I have just visited an operator of data rooms that still run on 50 µm (OM2) multimode fibre. They need a two-fibre patch cord, 2 m long, with a duplex SC plug at each end, to join transceivers to patch panels. Send at one end must arrive at receive on the other. Volume is 200,000 cords a year.

It must fit their adapters, to IEC 61754-4:
- Each port takes a section of 8.79 to 8.99 by 7.19 to 7.39 mm, with a slot above for a 1.6 to 1.8 mm key. The two ports are 12.7 mm apart.
- The alignment sleeve takes a cylinder of 2.4985 to 2.4995 mm. The holder round it enters a bore of 4.8 to 4.9 mm.
- Two sprung hooks in each port catch the plug, and must be spread to release it. The free fibre tip stands 7.15 to 7.85 mm ahead of the catching plane. Mated, it stands at 7.0 mm, under 7.8 to 11.8 N.

Duplex ports repeat every 30 mm along a row, and rows are one rack unit apart. Cabinet doors limit the stiff part of an end, from fibre tip to free cord, to 65 mm.

Technicians want to plug or unplug both fibres in one movement, with one hand, no tools and at most 40 N, while the neighbours keep running. On site they must be able to swap the two plugs by hand, with under 30 N, and not leave one upside down.

A leg may be pulled with 80 N along the plug or 30 N sideways, and the glass must not carry it. Use is indoors, -20 to 60 °C, for 500 matings. Tips must arrive covered, and the cord coiled to no less than 30 mm radius. Rigid plastic that stays on the panel must be UL 94 V-0.

Aim for a factory cost under 3 dollars. The maker is a fibre-connector shop. Its lathes cannot mill, it cannot grind ceramic, and assembly is by hand at benches.

---

**Keeping the pull off the glass**

The adapter fixes much of the plug's outside. I am left with four problems: where the cord's pull goes, how the tip is sprung, how the hooks are spread, and how two plugs move as one.

The pull comes first. On a bare 0.125 mm fibre, 80 N is 80 / 0.0123 = 6,500 MPa, which glass cannot bear. The cord therefore needs its own strength member, anchored to whatever the hooks hold. I size that path for 100 N.

I buy zipcord: two 3.0 mm PVC legs, each with aramid yarn round a 0.9 mm buffered fibre. One round two-fibre cable would need a breakout piece at each end, or 400,000 more pieces a year. Zipcord simply parts into legs.

**A tip that gives way**

The free tip must retreat by 0.15 to 0.85 mm on mating, so it cannot be fixed. I set it at 7.35 mm, which makes the normal retreat 0.35 mm, and allow 1.5 mm of stroke.

The ferrule is bought zirconia, 2.499 mm across and 10.5 long, since the shop cannot grind ceramic. It is pressed into a brass hub with a 2.48 mm seat. The hub must slide without turning. A milled key is out on these lathes, so I turn the hub from 3.4 mm hexagon bar and let the stock shape run in a 3.6 mm hexagonal socket.

The stainless spring has 0.55 mm wire, 3.25 mm outside diameter and nine active coils. Its rate is 70,000 x 0.55^4 / (8 x 2.7^3 x 9) = 4.5 N/mm. Free length is 10.8 mm and fitted length 9.0, so it gives 8.1 N at rest, 9.7 N mated and 14.9 N at full stroke. Wire of 0.60 mm in the same outside diameter gives 6.8 N/mm, and a 0.2 mm length error would then cost 1.4 N instead of 0.9. With two closed end coils the spring is solid at 11 x 0.55 = 6.05 mm, and the stroke ends at 7.5.

**From yarn to hooks**

Behind the spring sits a turned brass backpost. Its front barrel holds the spring in a 3.4 mm pocket, and its rear carries a 3.7 mm knurl for the yarn. It has to lock into the body. Two side lugs would need milling, and the assembler would have to line them up. A round 5.4 mm collar catches at any angle in two side windows of the body. The bearing is 2 x 0.45 x 3.2 = 2.9 mm², so 100 N of pull plus 8 N of spring gives 38 MPa. The front of the barrel is knurled and pressed into a 4.25 mm bore against twist.

One stepped aluminium sleeve (6061-T4) is crimped over both yarn and jacket. Separate rings would add 800,000 pieces a year.

The inner body ends this path in two ridges, each 0.78 mm deep, behind which the hooks catch. Their roots shear over 2 x 1.0 x 3.8 = 7.6 mm², or 13 MPa at 100 N.

**Getting past the hooks**

A one-piece housing would latch, but nothing on it would spread the hooks again. I therefore put a sliding grip round the body. Pushed, it bears on two lugs of the body and drives the plug home. Pulled, it first slides back 2.0 mm, and 30° ramps beside its windows rise 1.1 mm under the hooks, more than the ridges' depth. Its front bars then meet the ridges and draw the plug out.

Body and grip are injection-moulded in unfilled PA6 V0. Both snap together once: the collar parts the body's slit rear end, and the grip's side walls bulge over the lugs. I estimate local strains of 2.8% in the body and 4.5% in the grip, still to be tested. That rules out a glass-filled grade. Once on and centred, the grip leaves the body's catches at most 0.25 mm a side to open, against their 0.45 mm depth.

**Two plugs, one hand**

A single twin housing at 12.7 mm pitch would be simplest, but its plugs could never be swapped. Tying the inner bodies together would leave two grips to pull. So a clip holds the two grips. Screwed halves would need a tool, so I use a block with two pockets and a snap-in floor.

Each grip has 0.3 mm of sideways play and 0.2 mm in height, to let it find its port. The grips carry pads 4.0 mm wide above and 3.0 mm below. The floor's grooves are 3.3 mm wide, so it will not seat under an inverted plug. The floor's barbs are 0.4 mm high with ramps both ways, and a thumbnail notch on each side eases them out.

Clip and floor are moulded in PBT-GF30 V0. The side walls need only a small deflection, and stiffness keeps the pair together. With ports every 30 mm, fingers do not fit between neighbours, so they take the clip above and below.

**Bends and dust**

A TPE boot snaps over the crimp sleeve. Its head fills the rear of the grip, so a sideways pull goes into the grip. A plain cone would be stiffer over its whole length. Nine crossed pairs of slots, closer toward the tip, make it bend gradually. A polypropylene cap grips each ferrule and seats on the floor of the nose, with 1.65 mm clear ahead of the tip.

**At the bench**

1. Press the ferrule into the hub; put hub and spring in the body; snap in the backpost.
2. Slide boot and sleeve back over the jacket. Strip the fibre, inject epoxy, feed the glass through, cure and cleave.
3. Spread the yarn over the knurl, crimp the sleeve and push on the boot.
4. Polish and inspect the tip, then snap on the grip from the front.
5. Lay the plugs in their clips, crossed from send to receive, and shut the floors. Test, clean, cap, coil and bag.

**Check against the brief**

- Port section and key: met as drawn, 8.89 x 7.29 mm and 1.7 mm. Nose bore: met as drawn, 4.85 mm. PA6 swells with moisture, so all three must be gauged on conditioned mouldings.
- Ferrule, pitch and free tip: met as drawn, at 2.499, 12.7 and 7.35 mm. The tip is only 0.2 mm inside its lower limit, so it must be gauged after polishing.
- Contact force: met as drawn, at 9.7 N in 7.8 to 11.8. A 10% spread in the spring gives 8.7 to 10.7 N, and a 0.2 mm length error on top 7.9 to 11.7, so springs must be gauged at their mated length, 8.65 mm.
- Port spacing: met, with a 25.6 mm clip in 30 mm. That leaves running neighbours 4.4 mm clear. Its 10.2 mm height leaves finger room between rows.
- Stiff length: met, 56.9 mm of the allowed 65 from tip to boot end.
- One movement, one hand, no tools: laid out so, by the clip and grips, but not yet shown. The hooks' release and the 40 N limit are to be tested in adapters.
- Swap under 30 N: to be tested. I estimate 24 N to press the floor out and 7 N by thumbnail. Inverted plugs are blocked.
- 80 N along a leg: not yet safe, and to be tested, above all the crimp and the thin nose wall under the ridges. The catches see 38 MPa at my 100 N, but 108 / (2 x 0.20 x 3.2) = 84 MPa if they have opened 0.25 mm toward the grip. Conditioned PA6 yields near 45 MPa, so they must first be made deeper, or the grip closer.
- 30 N sideways, 500 matings, and -20 to 60 °C: to be tested.
- Glass free of the pull: by layout the yarn takes it. How far the cord stretches, and so loads the fibre, is to be tested.
- Fibre, length and crossing: met, with OM2 zipcord cut for 2 m and its legs crossed from send to receive.
- Covered tips: met. Coil: met in its turns, with a smallest radius of about 46 mm. One leg is drawn tighter than 30 mm where it enters them, so it must be laid wider in the bag.
- V-0: all four rigid mouldings use V-0 grades. The rating at the nose's thinnest wall, 0.23 mm, is to be tested.
- Cost and volume: not costed. Bought parts, mouldings and bench time for 800,000 plugs a year must be worked out before release. Zipcord, hexagon bar, the one-piece crimp sleeve and snaps instead of screws serve it.

Another weak spot is the ferrule's rear stop. Only the hub's six corners land on the backpost, on 0.93 mm². A careless 50 N push on the tip, less 15 N of spring, gives 38 MPa. I estimate that worst sizes and tumbled edges leave 0.15 mm², or about 230 MPa. This stays open. The corners of the hub's socket already reach 4.24 mm in front of a 4.25 mm bore, so a wider hub would need a wider bore and thin the body. Otherwise the barrel's mouth must narrow, round a slimmer spring. The grip's click is also shallow: 0.25 mm a side, and an estimated 0.21 after it has snapped on. A 20 N push on each plug then puts 20 / (2 x 0.21 x 2.0) = 24 MPa on the lugs; if they slip in the mating test, they must stand out further.

design.py (build123d, millimetres) builds the pieces and their assembly, and ends with product, the parts list, where each made piece names the folder of its shop programs. Its other words: bodies: what moves as one, the first standing still; joins: how the copies of a body hold; joints: a tree, each at 0 in the pose drawn; holds_by: the pair that keeps a setting, or hand, or load; loose: taken away before the rest moves; stops: copies that meet at the end of a range; springs: their two ends; cables: drawn only; order: each copy with the way it comes from, and how far; show: about six seconds of the product at work; set: formed after fitting; yearly: how many are made in a year; spec: the ratings, loads, sizes and flows of such a product; tools: tool points with their payload.

FILE: design.py
"""Duplex SC to SC multimode patch cord, 2 m."""
from math import cos, radians, sin, tan

from build123d import *

# Every plug piece lies along x, tip toward +x and key up; x = 0 is the plane where the adapter's hooks catch.
DRAFT = 0.5
SLOPE = tan(radians(DRAFT))
PLAY = 0.1  # a side, between mouldings
EDGE = 0.15  # lead-in on the turned pieces
PITCH = 12.7  # IEC 61754-4 duplex
STROKE = 1.5  # of the ferrule
TRAVEL = 2.0  # of the grip, which is drawn pulled back

# Ferrule, IEC 61754-4; the polished dome of its tip, 0.02 high, is drawn flat
FERRULE_D, FERRULE_L, FERRULE_BORE, TIP = 2.499, 10.5, 0.128, 7.35

# Hub
HUB_AF, HUB_FRONT, HUB_REAR, HUB_NOSE_D = 3.4, -0.7, -3.6, 3.3
SEAT_D, SEAT_END = 2.48, TIP - FERRULE_L
STEM_D, STEM_END, BUFFER_BORE, FUNNEL_D = 1.95, -8.0, 1.0, 1.55

# Spring, 9.7 N with the tip mated at 7.0
WIRE, COILS = 0.55, 9
SPRING_D, SPRING_FREE, SPRING_L = 3.25, 10.8, 9.0
SPRING_SEAT = HUB_REAR - SPRING_L

# Backpost; its round collar catches at any angle, and its knurled front band is pressed into the body against twist
BARREL_D, BARREL_BORE, BARREL_FRONT, BAND_END = 4.3, 3.4, HUB_REAR - STROKE, -7.0  # the barrel's rim is the hub's rear stop
COLLAR_D, COLLAR_FRONT, COLLAR_CREST, COLLAR_REAR = 5.4, -13.7, -14.7, -15.0
NECK_D, KNURL_D, POST_END_D, POST_BORE = 3.4, 3.7, 2.8, 1.6  # the knurls are drawn plain
KNURL_FRONT, KNURL_REAR, POST_END = -18.2, -21.5, -22.3

# Crimp sleeve as crimped: its barrel holds the yarn on the knurl, and its grooved tail lies over the jacket
SLEEVE_D, TAIL_D, TAIL_BORE = 4.4, 3.7, 2.7
SLEEVE_CONE, TAIL_FRONT, TAIL_END = -22.0, -23.0, -26.9
TEETH, TOOTH_PITCH, TOOTH_GAP, TOOTH_H = 3, 1.0, 0.5, 0.1

# Inner body; nose bore, widths and ridges are those of IEC 61754-4, and take its adapter's sleeve holder and hooks
NOSE, NOSE_FLOOR, NOSE_BORE, NOSE_ANGLE = 5.4, 0.1, 4.85, 21
NOSE_W, NECK_W, BODY_H, CORNER = 5.3, 5.2, 5.5, 0.9
RIDGE_W, RIDGE_H, RIDGE_L = 6.75, 3.8, 1.0
LUG_W, LUG_H, LUG_FRONT, LUG_REAR = 7.3, 2.0, -3.5, -5.3
BODY_W, BODY_R, SHOULDER, BODY_END = 6.7, 0.3, -2.3, -17.4
THROAT_D, SOCKET_AF, BAND_BORE, BODY_BORE = 2.8, 3.6, 4.25, 4.35
BORE_FRONT = BARREL_FRONT + 0.2  # overtravel, so that the collar snaps
SLIT_FRONT, SLIT_W, SLIT_END_W = -7.5, 2.0, 3.2
CATCH, CATCH_H, CATCH_R = 0.45, 3.2, 0.35

# Grip, a closed sleeve; section and key lie in the middle of the limits of IEC 61754-4, and windows and ramps work its adapter's hooks
GRIP_W, GRIP_H, GRIP_L, GRIP_FRONT = 8.89, 7.29, 24.7, 3.1
GRIP_END = GRIP_FRONT - GRIP_L
GRIP_CORNER, GRIP_EDGE = 1.1, 0.3
KEY_W, KEY_H, KEY_L, KEY_FRONT = 1.7, 0.85, 5.0, -2.0
WINDOW_H, WINDOW_END, NOTCH_H, NOTCH_END = 4.1, -5.3, 3.2, LUG_REAR - TRAVEL
BAR_W = 6.7  # across the front bars, which draw the plug out and lie under the hooks' arms
RAMP_H, RAMP_ANGLE, RAMP_END = 5.5, 30, SHOULDER + 2 * PLAY  # to suit the adapter's hooks
ROOM_W, ROOM_H, MOUTH_W = BODY_W + 2 * PLAY, BODY_H + 2 * PLAY, 5.45  # the walls keep the body's catches shut
CHANNEL_W, CHANNEL_H, CLICK_W, CLICK_LAND, CLICK_L = 7.35, 4.0, 6.8, 0.3, 1.6
PAD_H, PAD_FRONT, WAIST_FRONT, WAIST_REAR = 0.5, -10.6, -12.5, -19.5
PAD_W = {1: 4.0, -1: 3.0}  # above and below, so that the clip shuts flush only on plugs that lie key up

# Duplex clip
CLIP_W, CLIP_H, CLIP_L, CLIP_FRONT, CLIP_EDGE = 25.6, 10.2, 12.5, -10.5, 0.6
CLIP_MIDDLE, CLIP_END = CLIP_FRONT - CLIP_L / 2, CLIP_FRONT - CLIP_L
GROOVES, GROOVE_PITCH, GROOVE_W, GROOVE_DEPTH = 7, 0.7, 0.3, 0.2
BAND_L = (GROOVES - 1) * GROOVE_PITCH + GROOVE_W
FIELD_W, SLOT_W, RECESS_W, RECESS_L = 4.2, 1.4, 4.4, 2.6
CLIP_WALL, HOLLOW_W, CLIP_PLAY = 1.2, 1.6, 0.15  # the play lets each plug find its port
POCKET_W, POCKET_H = GRIP_W + 2 * CLIP_PLAY, GRIP_H + 2 * PLAY
CLIP_ENDS = [(CLIP_FRONT, WAIST_FRONT - CLIP_PLAY), (CLIP_END, WAIST_REAR + CLIP_PLAY)]  # each end, and the catch's face toward it

# The clip's floor snaps in between its side walls, and comes out by hand to part or swap the plugs
FLOOR_W, BARB, BARB_LAND, BARB_CREST = PITCH + POCKET_W, 0.4, 0.2, 0.1
TONGUE_H, NAIL_L, NAIL_W = 1.5, 5.0, 1.2

# Boot
BOOT_D, BOOT_TIP_D = 5.6, 4.2
BOOT_FRONT, BOOT_CONE, BOOT_END = BODY_END - PLAY, -23.0, -49.5
SLOTS, FIRST_SLOT, SLOT_PITCH, SLOT_CLOSING, SLOT_L, SLOT_WEB = 9, -27.3, 3.0, 0.14, 0.6, 1.4
BOOT_STRETCH, BEAD_D = 0.05, 3.7
HEAD_END = -20.0  # the head fills the grip, which takes a side pull on the cord

# Dust cap; it seats on the floor of the nose, clear of the polished tip
CAP_D, CAP_MOUTH, CAP_END = 4.0, NOSE_FLOOR, 10.8
CAP_BORE, CAP_FLOOR, LANDS_D, LANDS_START = 2.65, 9.0, 2.44, 3.0
FLANGE_D, FLANGE_L, DIMPLE_D, DIMPLE_L = 5.0, 1.8, 3.0, 1.0

# Bought zipcord, two OM2 fibres in aramid yarn and PVC, and how it lies
CORD_D, CORD_PITCH, WEB_D = 3.0, 3.2, 0.8
BUFFER_D, FIBRE_D = 0.9, 0.125
COIL_R, COIL_PITCH, COIL_START, COIL_END = 48, 6.4, 45, 1710
NEAR = Pos(-11.5, -79.5, 23.5) * Rot(Z=-137) * Rot(Y=-8) * Rot(X=-27)
FAR = Pos(125.5, -2.5, CLIP_H / 2) * Rot(Z=46)
PLUGS = [end * Pos(Y=side * PITCH / 2) for end in (NEAR, FAR) for side in (-1, 1)]
LEG_BENDS = [((40, -2, 9), (0.1, 1, -0.25)), ((46, -14, 6), (0.15, 1, -0.17)),
             ((60, -64.5, 2), (1, 0.35, 0.03)), ((54.5, -57, 2), (1, 0.6, 0.03))]  # a point and its heading for each plug's leg


def place(frame, x):
    return (frame * Pos(X=x)).position


def way(frame):
    return frame.x_axis.direction


def across(x):
    """The plane square to the plug's axis at x."""
    return Plane.YZ.offset(x)


def turned(*corners):
    """A solid round the plug's axis, from the corners (x, diameter) of its section."""
    with BuildPart() as solid:
        with BuildSketch():
            Polygon(*[(x, d / 2) for x, d in corners], align=None)
        revolve(axis=Axis.X)
    return solid.part


def rod(start, end, d, slope=0):
    """A round length that opens by slope from d at start."""
    return turned((start, 0), (start, d), (end, d + 2 * slope * abs(end - start)), (end, 0))


def keyed(x, width, height):
    """The body's section at x: the two upper corners are cut, so the grip fits one way up."""
    with BuildSketch(across(x)) as section:
        Rectangle(width, height)
        chamfer(section.vertices().group_by(Axis.Y)[-1], CORNER)
    return section.sketch


def make_ferrule():
    with BuildPart() as ferrule:
        add(turned((SEAT_END + 1, FERRULE_BORE), (SEAT_END, BUFFER_BORE), (SEAT_END, FERRULE_D - 0.3), (SEAT_END + 0.15, FERRULE_D),
                   (TIP - 0.5, FERRULE_D), (TIP, FERRULE_D - 0.6), (TIP, FERRULE_BORE)))
    return ferrule.part


def make_hub():
    with BuildPart() as hub:
        with BuildSketch(across(HUB_FRONT)):  # the hexagon keys it in the body
            RegularPolygon(HUB_AF / 2, 6, major_radius=False)
        extrude(amount=HUB_REAR - HUB_FRONT)
        add(rod(HUB_FRONT, HUB_REAR, HUB_NOSE_D, 1), mode=Mode.INTERSECT)
        add(rod(HUB_REAR, STEM_END, STEM_D))
        funnel = STEM_END + (FUNNEL_D - BUFFER_BORE) / 2
        add(turned((HUB_FRONT, 0), (HUB_FRONT, SEAT_D + EDGE), (HUB_FRONT - EDGE, SEAT_D), (SEAT_END, SEAT_D), (SEAT_END, BUFFER_BORE),
                   (funnel, BUFFER_BORE), (STEM_END, FUNNEL_D), (STEM_END, 0)), mode=Mode.SUBTRACT)
    return hub.part


def make_spring():
    """The room that the coil takes as fitted."""
    with BuildPart() as spring:
        with BuildSketch():
            Circle(SPRING_D / 2)
            Circle(SPRING_D / 2 - WIRE, mode=Mode.SUBTRACT)
        extrude(amount=SPRING_L)
    return spring.part


def make_backpost():
    with BuildPart() as post:
        add(turned((BARREL_FRONT, 0), (BARREL_FRONT, BARREL_D - EDGE), (BARREL_FRONT - EDGE, BARREL_D), (COLLAR_FRONT, BARREL_D),
                   (COLLAR_CREST, COLLAR_D), (COLLAR_REAR, COLLAR_D), (COLLAR_REAR, NECK_D), (KNURL_FRONT, NECK_D),
                   (KNURL_FRONT, KNURL_D), (KNURL_REAR, KNURL_D), (POST_END, POST_END_D), (POST_END, 0)))
        add([rod(BARREL_FRONT, SPRING_SEAT, BARREL_BORE), rod(SPRING_SEAT, POST_END, POST_BORE)], mode=Mode.SUBTRACT)
        chamfer(post.edges().filter_by(GeomType.CIRCLE).group_by(Axis.X)[0].sort_by(SortBy.RADIUS)[0], 2 * EDGE)
    return post.part


def make_crimp_sleeve(d=SLEEVE_D, bore=KNURL_D, tail_d=TAIL_D, tail_bore=TAIL_BORE):
    with BuildPart() as sleeve:
        add(turned((KNURL_FRONT, d), (SLEEVE_CONE, d), (TAIL_FRONT, tail_d), (TAIL_END, tail_d), (TAIL_END, tail_bore + EDGE),
                   (TAIL_END + EDGE, tail_bore), (TAIL_FRONT, tail_bore), (SLEEVE_CONE, bore), (KNURL_FRONT - EDGE, bore), (KNURL_FRONT, bore + EDGE)))
        grooves = [TAIL_END + (i + 1) * TOOTH_PITCH for i in range(TEETH)]
        add([rod(x, x + TOOTH_GAP, tail_bore + 2 * TOOTH_H) for x in grooves], mode=Mode.SUBTRACT)
    return sleeve.part


def body_front_room():
    """The nose bore, which takes the adapter's sleeve holder, and the ferrule's way through the stop wall."""
    return rod(NOSE, NOSE_FLOOR, NOSE_BORE) + rod(NOSE_FLOOR, HUB_FRONT, THROAT_D)


def body_rear_room():
    """The collar's way between two catches, the backpost's bore, the hub's socket, and the slits that let the catches part."""
    with BuildSketch() as gap:  # the catches' faces are curved like the collar, which parts them evenly
        with Locations((-CATCH, 0)):
            Circle(COLLAR_D / 2)
        with Locations((CATCH, 0)):
            Circle(COLLAR_D / 2, mode=Mode.INTERSECT)
    with BuildPart() as room:
        add(rod(COLLAR_FRONT, BODY_END, COLLAR_D + PLAY, SLOPE))
        with BuildSketch(across(COLLAR_FRONT)):
            Rectangle(BODY_W, CATCH_H)
            add(gap.sketch, mode=Mode.SUBTRACT)
        extrude(amount=BODY_END - COLLAR_FRONT, mode=Mode.SUBTRACT)
        add([rod(BAND_END, BODY_END, BODY_BORE, SLOPE), rod(BORE_FRONT, BAND_END, BAND_BORE), rod(BORE_FRONT, HUB_REAR, BAND_BORE, -1)])
        with BuildSketch(across(HUB_FRONT)):
            RegularPolygon(SOCKET_AF / 2, 6, major_radius=False, rotation=90)
        extrude(amount=BORE_FRONT - HUB_FRONT, taper=-DRAFT)
        with BuildSketch() as slit:
            Polygon((BODY_END, -SLIT_END_W / 2), (SLIT_FRONT, -SLIT_W / 2), (SLIT_FRONT, SLIT_W / 2), (BODY_END, SLIT_END_W / 2), align=None)
            fillet(slit.vertices().group_by(Axis.X)[-1], 0.9)
        extrude(amount=BODY_H / 2, both=True)
    return room.part


def make_inner_body():
    with BuildPart() as body:
        extrude(keyed(NOSE, NOSE_W, BODY_H), amount=-NOSE)
        add(rod(NOSE, 0, BODY_H + PLAY, tan(radians(NOSE_ANGLE))), mode=Mode.INTERSECT)  # lead-in on the corners
        extrude(keyed(0, NECK_W, BODY_H), amount=SHOULDER)
        with BuildSketch():
            Polygon((SHOULDER, 0), (SHOULDER, NECK_W / 2), (LUG_FRONT, BODY_W / 2), (BODY_END, BODY_W / 2), (BODY_END, 0), align=None)
            mirror(about=Plane.XZ)
        extrude(amount=BODY_H / 2, both=True)
        fillet(body.edges().filter_by(Axis.X).group_by(Axis.X)[0].filter_by(lambda edge: abs(edge.center().Y) > 1), BODY_R)
        with BuildSketch():  # ridges: the adapter's hooks catch behind them
            Rectangle(RIDGE_L, RIDGE_W, align=(Align.MIN, Align.CENTER))
        extrude(amount=RIDGE_H / 2, both=True)
        with BuildSketch():  # lugs: the grip's walls snap behind them, and push the plug home
            Polygon((LUG_FRONT, 0), (LUG_FRONT, BODY_W / 2), (LUG_REAR + 0.6, LUG_W / 2), (LUG_REAR, LUG_W / 2), (LUG_REAR, 0), align=None)
            mirror(about=Plane.XZ)
        extrude(amount=LUG_H / 2, both=True)
        with BuildSketch(Plane.XZ):  # windows for the backpost's collar
            with Locations((COLLAR_REAR, 0)):
                RectangleRounded(COLLAR_FRONT - COLLAR_REAR, CATCH_H + 2 * CATCH_R, CATCH_R, align=(Align.MIN, Align.CENTER))
        extrude(amount=BODY_W / 2, both=True, mode=Mode.SUBTRACT)
        add([body_front_room(), body_rear_room()], mode=Mode.SUBTRACT)
    return body.part


def grip_front_room():
    with BuildPart() as room:
        extrude(keyed(RAMP_END, MOUTH_W, ROOM_H), amount=GRIP_FRONT - RAMP_END, taper=-DRAFT)
    return room.part


def grip_rear_room():
    """The body's room. A channel thins each side wall, which bulges as a lug clicks past the ramp behind its notch."""
    with BuildPart() as room:
        for x, width, height, radius in ((RAMP_END, ROOM_W, ROOM_H, BODY_R), (WINDOW_END, CHANNEL_W, CHANNEL_H, 0.15)):
            with BuildSketch(across(x)):
                RectangleRounded(width, height, radius)
            extrude(amount=GRIP_END - x, taper=-DRAFT)
        with BuildSketch():
            tip, foot = CLICK_W / 2, CHANNEL_W / 2 + PLAY
            Polygon((RAMP_END, tip), (RAMP_END, foot), (NOTCH_END - CLICK_L, foot), (NOTCH_END - CLICK_LAND, tip), align=None)
            mirror(about=Plane.XZ)
        extrude(amount=LUG_H / 2, both=True, mode=Mode.SUBTRACT)
    return room.part


def make_grip():
    with BuildPart() as grip:
        with BuildSketch() as plan:
            with Locations((GRIP_END, 0)):
                Rectangle(GRIP_L, GRIP_W, align=(Align.MIN, Align.CENTER))
            chamfer(plan.vertices().group_by(Axis.X)[-1], GRIP_CORNER)
        extrude(amount=GRIP_H / 2, both=True)
        chamfer(grip.edges().filter_by(Plane.XY).filter_by(lambda edge: edge.center().X > GRIP_END + 1), GRIP_EDGE)
        with BuildSketch(Plane.XY.offset(GRIP_H / 2)) as key:
            with Locations((KEY_FRONT, 0)):
                Rectangle(KEY_L, KEY_W, align=(Align.MAX, Align.CENTER))
            fillet(key.vertices().group_by(Axis.X)[-1], 0.8)
        extrude(amount=KEY_H)
        for side, width in PAD_W.items():  # the clip's catches lie in the waist between these pads
            with BuildSketch(Plane.XY.offset(side * GRIP_H / 2)):
                for front, rear in ((PAD_FRONT, WAIST_FRONT), (WAIST_REAR, GRIP_END)):
                    with Locations((rear, 0)):
                        Rectangle(front - rear, width, align=(Align.MIN, Align.CENTER))
            extrude(amount=side * PAD_H)
        with BuildSketch():  # side channels, whose ramps lift the adapter's hooks as the grip is pulled
            foot, crest = BAR_W / 2, GRIP_W / 2
            run = (crest - foot) / tan(radians(RAMP_ANGLE))
            Polygon((GRIP_FRONT, foot), (GRIP_FRONT, crest), (GRIP_FRONT - run, crest), align=None)
            Polygon((RAMP_END, foot), (RAMP_END + run, crest), (WINDOW_END, crest), (WINDOW_END, foot), align=None)
            mirror(about=Plane.XZ)
        extrude(amount=RAMP_H / 2, both=True, mode=Mode.SUBTRACT)
        with BuildSketch(across(GRIP_FRONT)):  # ways for the hooks' arms, over the front bars
            with GridLocations(BAR_W + GRIP_W, 0, 2, 1):
                Rectangle(GRIP_W, WINDOW_H)
        extrude(amount=RIDGE_L - GRIP_FRONT, mode=Mode.SUBTRACT)
        with BuildSketch(Plane.XZ) as windows:  # windows for the hooks, and notches for the body's lugs
            with Locations((RIDGE_L, 0)):
                Rectangle(RIDGE_L - WINDOW_END, WINDOW_H, align=(Align.MAX, Align.CENTER))
                Rectangle(RIDGE_L - NOTCH_END, NOTCH_H, align=(Align.MAX, Align.CENTER))
            fillet(windows.vertices().group_by(Axis.X)[0], (NOTCH_H - LUG_H) / 2)
        extrude(amount=GRIP_W / 2, both=True, mode=Mode.SUBTRACT)
        add([grip_front_room(), grip_rear_room()], mode=Mode.SUBTRACT)
    return grip.part


def floor_section(width):
    """Each edge is a barb with a ramp both ways, the steeper on its way out."""
    land = BARB_LAND - CLIP_H / 2
    with BuildSketch() as section:
        Polygon((0, -CLIP_H / 2), (width / 2, -CLIP_H / 2), (width / 2, land), (width / 2 + BARB, land + BARB),
                (width / 2 + BARB, land + BARB + BARB_CREST), (width / 2, -POCKET_H / 2), (0, -POCKET_H / 2), align=None)
        mirror(about=Plane.YZ)
    return section.sketch


def pad_grooves(side, end, catch):
    """Room for both grips' pads, above or below, from one end of the clip as far as the catch."""
    with BuildPart() as grooves:
        with BuildSketch(across(catch)):
            with Locations((0, side * POCKET_H / 2)), GridLocations(PITCH, 0, 2, 1):
                RectangleRounded(PAD_W[side] + 2 * CLIP_PLAY, 2 * PAD_H, 0.15)
        extrude(amount=end - catch, taper=-DRAFT)
    return grooves.part


def clip_room(end, catch):
    """Both pockets and the floor's seat, from the clip's middle to one end."""
    with BuildPart() as room:
        with BuildSketch(across(CLIP_MIDDLE)) as pockets:
            with GridLocations(PITCH, 0, 2, 1):
                Rectangle(POCKET_W, POCKET_H)
            fillet(pockets.vertices().group_by(Axis.Y)[-1], 0.4)
            add(floor_section(FLOOR_W))
        extrude(amount=end - CLIP_MIDDLE, taper=-DRAFT)
        add(pad_grooves(1, end, catch))
    return room.part


def clip_hollow():
    """The dividing wall is cored out from below."""
    with BuildPart() as hollow:
        with BuildSketch(Plane.XY.offset(-CLIP_H / 2)):
            with Locations((CLIP_MIDDLE, 0)):
                RectangleRounded(CLIP_L - 2 * CLIP_WALL, HOLLOW_W, 0.4)
        extrude(amount=CLIP_H - CLIP_WALL, taper=DRAFT)
    return hollow.part


def make_clip():
    with BuildSketch() as section:
        side = CLIP_W / 2 - SLOPE * CLIP_H / 2
        Polygon((0, 0), (CLIP_W / 2, 0), (side, CLIP_H / 2 - CLIP_EDGE), (side - CLIP_EDGE, CLIP_H / 2), (0, CLIP_H / 2), align=None)
        mirror(about=Plane.XZ)
        mirror(about=Plane.YZ)
    with BuildPart() as clip:
        extrude(across(CLIP_END) * section.sketch, amount=CLIP_L, dir=(1, 0, 0))
        with BuildSketch(*[across(CLIP_MIDDLE + (i - GROOVES // 2) * GROOVE_PITCH) for i in range(GROOVES)]):  # ribbed band on top and sides
            add(section.sketch)
            offset(section.sketch, -GROOVE_DEPTH, kind=Kind.INTERSECTION, mode=Mode.SUBTRACT)
            Rectangle(CLIP_W - 3 * CLIP_EDGE, CLIP_H, align=(Align.CENTER, Align.MAX), mode=Mode.SUBTRACT)
        extrude(amount=GROOVE_W / 2, both=True, mode=Mode.SUBTRACT)
        with BuildSketch(Plane.XY.offset(CLIP_H / 2)):  # plain fields for the polarity marks, and the recess at the rear edge
            with Locations((CLIP_MIDDLE, -PITCH / 2), (CLIP_MIDDLE, PITCH / 2)):
                Rectangle(BAND_L, FIELD_W)
            with Locations((CLIP_END + RECESS_L / 2, 0)):
                Rectangle(RECESS_L, RECESS_W)
        extrude(amount=-GROOVE_DEPTH, mode=Mode.SUBTRACT)
        with BuildSketch():  # slot in the dividing wall
            with Locations((CLIP_MIDDLE, 0)):
                Rectangle(BAND_L - 2 * GROOVE_W, SLOT_W)
        extrude(amount=CLIP_H / 2, taper=-DRAFT, mode=Mode.SUBTRACT)
        add([clip_hollow(), *[clip_room(*end) for end in CLIP_ENDS]], mode=Mode.SUBTRACT)
    return clip.part

def make_clip_floor():
    with BuildPart() as floor:
        extrude(across(CLIP_END) * floor_section(FLOOR_W), amount=CLIP_L, dir=(1, 0, 0))
        with BuildSketch(Plane.XY.offset(-POCKET_H / 2)):  # a tongue locates it in the dividing wall
            with Locations((CLIP_MIDDLE, 0)):
                RectangleRounded(CLIP_L - 2 * CLIP_WALL - 2 * PLAY, HOLLOW_W - 2 * PLAY, 0.4)
        extrude(amount=TONGUE_H, taper=5)
        with BuildSketch():  # notches, where a thumbnail eases a side wall off its barb
            with Locations((CLIP_MIDDLE, 0)), GridLocations(0, FLOOR_W, 1, 2):
                RectangleRounded(NAIL_L, 2 * NAIL_W, 0.6)
        extrude(amount=-CLIP_H / 2, mode=Mode.SUBTRACT)
        add([pad_grooves(-1, *end) for end in CLIP_ENDS], mode=Mode.SUBTRACT)
    return floor.part


def boot_room():
    """A bead snaps over the crimp sleeve's front edge; the bore hugs the sleeve, and closes round the jacket."""
    sleeve, tail = SLEEVE_D - BOOT_STRETCH, TAIL_D - BOOT_STRETCH
    return turned((BOOT_FRONT, 0), (BOOT_FRONT, SLEEVE_D), (KNURL_FRONT + 0.3, BEAD_D), (KNURL_FRONT, BEAD_D),
                  (KNURL_FRONT, sleeve), (SLEEVE_CONE, sleeve), (TAIL_FRONT, tail), (TAIL_END, tail), (BOOT_END, CORD_D), (BOOT_END, 0))


def make_boot():
    with BuildPart() as boot:
        add(turned((BOOT_FRONT, 0), (BOOT_FRONT, BOOT_D), (BOOT_CONE + 0.2, BOOT_D), (BOOT_CONE, BOOT_D - 0.3), (BOOT_CONE - 0.2, BOOT_D),
                   (BOOT_END, BOOT_TIP_D), (BOOT_END, 0)))
        with BuildSketch(across(BOOT_FRONT)):
            RectangleRounded(ROOM_W, ROOM_H, 0.5)
            RectangleRounded(CHANNEL_W, CHANNEL_H, 0.2)
        extrude(amount=HEAD_END - BOOT_FRONT)
        for i in range(SLOTS):  # crossed pairs of slots, closer toward the tip
            with BuildSketch(across(FIRST_SLOT - i * SLOT_PITCH + SLOT_CLOSING * i * (i - 1) / 2)):
                with PolarLocations((BOOT_D + SLOT_WEB) / 2, 2, start_angle=90 * i):
                    Rectangle(BOOT_D, BOOT_D)
            extrude(amount=SLOT_L / 2, both=True, mode=Mode.SUBTRACT)
        add(boot_room(), mode=Mode.SUBTRACT)
    return boot.part


def make_dust_cap():
    with BuildPart() as cap:
        add(rod(CAP_END - FLANGE_L, CAP_END, FLANGE_D))
        fillet(cap.edges().filter_by(GeomType.CIRCLE).sort_by(Axis.X)[-1], 0.4)
        add(rod(CAP_MOUTH, CAP_END - FLANGE_L, CAP_D, SLOPE))
        add(rod(CAP_END, CAP_END - DIMPLE_L, DIMPLE_D, -0.4), mode=Mode.SUBTRACT)
        with BuildSketch(across(CAP_FLOOR)):  # three lands grip along the ferrule, and the air passes between them
            Circle(CAP_BORE / 2)
            RegularPolygon(LANDS_D / 2, 3, major_radius=False, mode=Mode.INTERSECT)
        extrude(amount=CAP_MOUTH - CAP_FLOOR, mode=Mode.SUBTRACT)
        add(turned((CAP_MOUTH, 0), (CAP_MOUTH, CAP_BORE + 0.4), (CAP_MOUTH + 0.3, CAP_BORE + PLAY), (LANDS_START - 0.5, CAP_BORE + PLAY),
                   (LANDS_START, LANDS_D - PLAY), (LANDS_START, 0)), mode=Mode.SUBTRACT)
    return cap.part


def coil(side):
    """Points and headings round the flat coil: side is -1 for the inner jacket, 0 for the web and 1 for the outer jacket."""
    for angle in range(COIL_START, COIL_END + 1, 45):
        r, a = COIL_R + COIL_PITCH * (angle - COIL_START) / 360 + side * CORD_PITCH / 2, radians(angle)
        yield ["cord", (r * cos(a), r * sin(a), CORD_D / 2), (-sin(a), cos(a), 0)]


def jacket(side, near, far):
    """One jacket, from a plug of the near end round the coil to the opposite plug of the far end."""
    return [*[["cord", place(PLUGS[near], x), -way(PLUGS[near])] for x in (TAIL_FRONT, BOOT_END)], ["cord", *LEG_BENDS[near]], *coil(side),
            ["cord", *LEG_BENDS[far]], *[["cord", place(PLUGS[far], x), way(PLUGS[far])] for x in (BOOT_END, TAIL_FRONT)]]


def plug_steps(n, plug):
    """The fibre is fed in and glued once the backpost has snapped home; sleeve and boot wait on the jacket, and are then slid forward."""
    front, rear = way(plug), -way(plug)
    return [
        {"group": f"ferrule {n}", "steps": [{"put": [f"Hub-{n}"]}, {"put": [f"Ferrule-{n}"], "from": front, "travel": 5}]},
        {"group": f"plug {n}", "steps": [
            {"put": [f"Inner body-{n}"]},
            {"put": [f"@ferrule {n}"], "from": rear, "travel": 25},
            {"put": [f"Spring-{n}"], "from": rear, "travel": 15},
            {"put": [f"Backpost-{n}"], "from": rear, "travel": 14},
            {"put": [f"Crimp sleeve-{n}"], "from": rear, "travel": 6},
            {"put": [f"Boot-{n}"], "from": rear, "travel": 12},
            {"put": [f"Grip-{n}"], "from": front, "travel": 35}]},
    ]


def end_steps(k, end, pair):
    """Two finished plugs are laid in the clip from its open side, and the floor shuts it."""
    below = -end.z_axis.direction
    return {"group": f"end {k}", "steps": [
        {"put": [f"Duplex clip-{k}"]},
        *[{"put": [f"@plug {n}"], "from": below, "travel": 12} for n in pair],
        {"put": [f"Clip floor-{k}"], "from": below, "travel": 5},
        {"put": [f"Dust cap-{n}" for n in pair], "from": way(end), "travel": 10}]}


if __name__ == "__main__":
    ferrule, hub, spring, post = make_ferrule(), make_hub(), make_spring(), make_backpost()
    sleeve, body, grip, boot = make_crimp_sleeve(), make_inner_body(), make_grip(), make_boot()
    cap, clip, floor = make_dust_cap(), make_clip(), make_clip_floor()
    assembly = Compound(children=[
        *[plug * body for plug in PLUGS],  # Inner body
        *[plug * ferrule for plug in PLUGS],  # Ferrule
        *[plug * Rot(X=90) * hub for plug in PLUGS],  # Hub
        *[plug * Pos(X=SPRING_SEAT) * Rot(Y=90) * spring for plug in PLUGS],  # Spring
        *[plug * post for plug in PLUGS],  # Backpost
        *[plug * sleeve for plug in PLUGS],  # Crimp sleeve
        *[plug * boot for plug in PLUGS],  # Boot
        *[plug * grip for plug in PLUGS],  # Grip
        *[plug * cap for plug in PLUGS],  # Dust cap
        *[end * clip for end in (NEAR, FAR)],  # Duplex clip
        *[end * floor for end in (NEAR, FAR)],  # Clip floor
    ])

EACH = list(enumerate(PLUGS, 1))
ENDS = [("near", NEAR, 1, (1, 2)), ("far", FAR, 2, (3, 4))]
BEIGE, ORANGE = "#c0c09a plastic", "#fba633 plastic"
PLUG_JOINS = [("Ferrule", "Hub", "press"), ("Backpost", "Inner body", "snap"), ("Backpost", "Inner body", "press"),
              ("Crimp sleeve", "Backpost", "crimp"), ("Boot", "Crimp sleeve", "snap"), ("Grip", "Inner body", "snap")]
CAP_OFF = 12

product = {
    "name": "Duplex SC multimode patch cord",
    "yearly": 200000,
    "pieces": {
        "Ferrule": {"bought": "SC zirconia ferrule 2.499 x 10.5, multimode, PC tip", "material": "zirconia ceramic", "finish": "white plastic", "grams": 0.3},
        "Hub": {"folder": "hub", "material": "brass C360", "finish": "nickel"},
        "Spring": {"folder": "spring", "material": "stainless steel 304", "finish": "stainless steel"},
        "Backpost": {"folder": "backpost", "material": "brass C360", "finish": "nickel"},
        "Crimp sleeve": {"folder": "crimp_sleeve", "material": "aluminium 6061-T4", "finish": "aluminium", "set": True},
        "Inner body": {"folder": "inner_body", "material": "PA6 V0", "finish": "white plastic"},
        "Grip": {"folder": "grip", "material": "PA6 V0", "finish": BEIGE},
        "Duplex clip": {"folder": "duplex_clip", "material": "PBT-GF30 V0", "finish": BEIGE},
        "Clip floor": {"folder": "clip_floor", "material": "PBT-GF30 V0", "finish": BEIGE},
        "Boot": {"folder": "boot", "material": "TPE", "finish": BEIGE},
        "Dust cap": {"folder": "dust_cap", "material": "PP", "finish": "clear"},
    },
    "bodies": {
        "cord": [f"Inner body-{n}" for n, plug in EACH],
        **{f"{name} grips": [f"Duplex clip-{k}", f"Clip floor-{k}", *[f"Grip-{n}" for n in pair]] for name, end, k, pair in ENDS},
        **{f"ferrule {n}": [f"Ferrule-{n}", f"Hub-{n}"] for n, plug in EACH},
        **{f"cap {n}": [f"Dust cap-{n}"] for n, plug in EACH},
    },
    "joins": [
        *[[f"{a}-{n}", f"{b}-{n}", how] for n, plug in EACH for a, b, how in PLUG_JOINS],
        *[[f"Clip floor-{k}", f"Duplex clip-{k}", "snap"] for name, end, k, pair in ENDS],
    ],
    "joints": [
        *[{"name": f"{name} latch", "type": "slide", "on": "cord", "moves": f"{name} grips", "at": end.position, "axis": way(end),
           "range": [0, TRAVEL], "holds_by": "hand"} for name, end, k, pair in ENDS],
        *[{"name": f"tip {n}", "type": "slide", "on": "cord", "moves": f"ferrule {n}", "at": plug.position, "axis": -way(plug),
           "range": [0, STROKE]} for n, plug in EACH],
        *[{"name": f"uncap {n}", "type": "slide", "on": f"ferrule {n}", "moves": f"cap {n}", "at": plug.position, "axis": way(plug),
           "range": [0, CAP_OFF], "loose": True, "holds_by": [f"Dust cap-{n}", f"Ferrule-{n}"]} for n, plug in EACH],
    ],
    "stops": [
        *[{"joint": f"{name} latch", "at": at, "between": [f"Grip-{n}", f"Inner body-{n}"]}
          for name, end, k, pair in ENDS for n in pair for at in (0, TRAVEL)],
        *[{"joint": f"tip {n}", "at": at, "between": [f"Hub-{n}", f"{stop}-{n}"]}
          for n, plug in EACH for at, stop in ((0, "Inner body"), (STROKE, "Backpost"))],
    ],
    "springs": [{"copy": f"Spring-{n}", "from": ["cord", place(plug, SPRING_SEAT)], "to": [f"ferrule {n}", place(plug, HUB_REAR)]} for n, plug in EACH],
    "cables": [
        # The yarn, the cores inside the jackets, and the jackets' squeeze in the sleeves' tails are left out
        {"d": CORD_D, "finish": ORANGE, "through": jacket(-1, 0, 3)},
        {"d": CORD_D, "finish": ORANGE, "through": jacket(1, 1, 2)},
        {"d": WEB_D, "finish": ORANGE, "through": list(coil(0))},
        # The buffer slides in the jacket; its end and the bare glass are set in epoxy in hub and ferrule
        *[{"d": BUFFER_D, "finish": "white plastic", "through": [["cord", place(plug, TAIL_FRONT), way(plug)], [f"ferrule {n}", place(plug, SEAT_END), way(plug)]]}
          for n, plug in EACH],
        *[{"d": FIBRE_D, "finish": "clear", "through": [[f"ferrule {n}", place(plug, x), way(plug)] for x in (SEAT_END, TIP)]} for n, plug in EACH],
    ],
    "order": [
        *[step for n, plug in EACH for step in plug_steps(n, plug)],
        *[end_steps(k, end, pair) for name, end, k, pair in ENDS],
        {"put": ["@end 2"]},
        {"put": ["@end 1"], "from": (0, 0, 1), "travel": 20},
    ],
    "show": [
        {"move": {f"uncap {n}": CAP_OFF for n, plug in EACH}, "seconds": 1.2},
        {"move": {"near latch": TRAVEL, "far latch": TRAVEL}, "seconds": 0.9},
        {"move": {f"tip {n}": STROKE for n, plug in EACH}, "seconds": 0.9},
        {"move": {"near latch": 0, "far latch": 0}, "seconds": 0.9},
        {"move": {f"tip {n}": 0 for n, plug in EACH}, "seconds": 0.9},
        {"move": {f"uncap {n}": 0 for n, plug in EACH}, "seconds": 1.2},
    ],
    "spec": {
        "mates": [["Grip-1", "SC duplex plug IEC 61754-4"]],
        "swap": {"pull": -way(FAR), "grip": "Duplex clip-2", "release": "far latch", "tools": False},
        "loads": [{"on": "Crimp sleeve-3", "newtons": 100, "way": -way(FAR)}],  # cable retention
        "grams": 44,  # 17 in the two ends, and 13.5 a metre of zipcord
    },
}
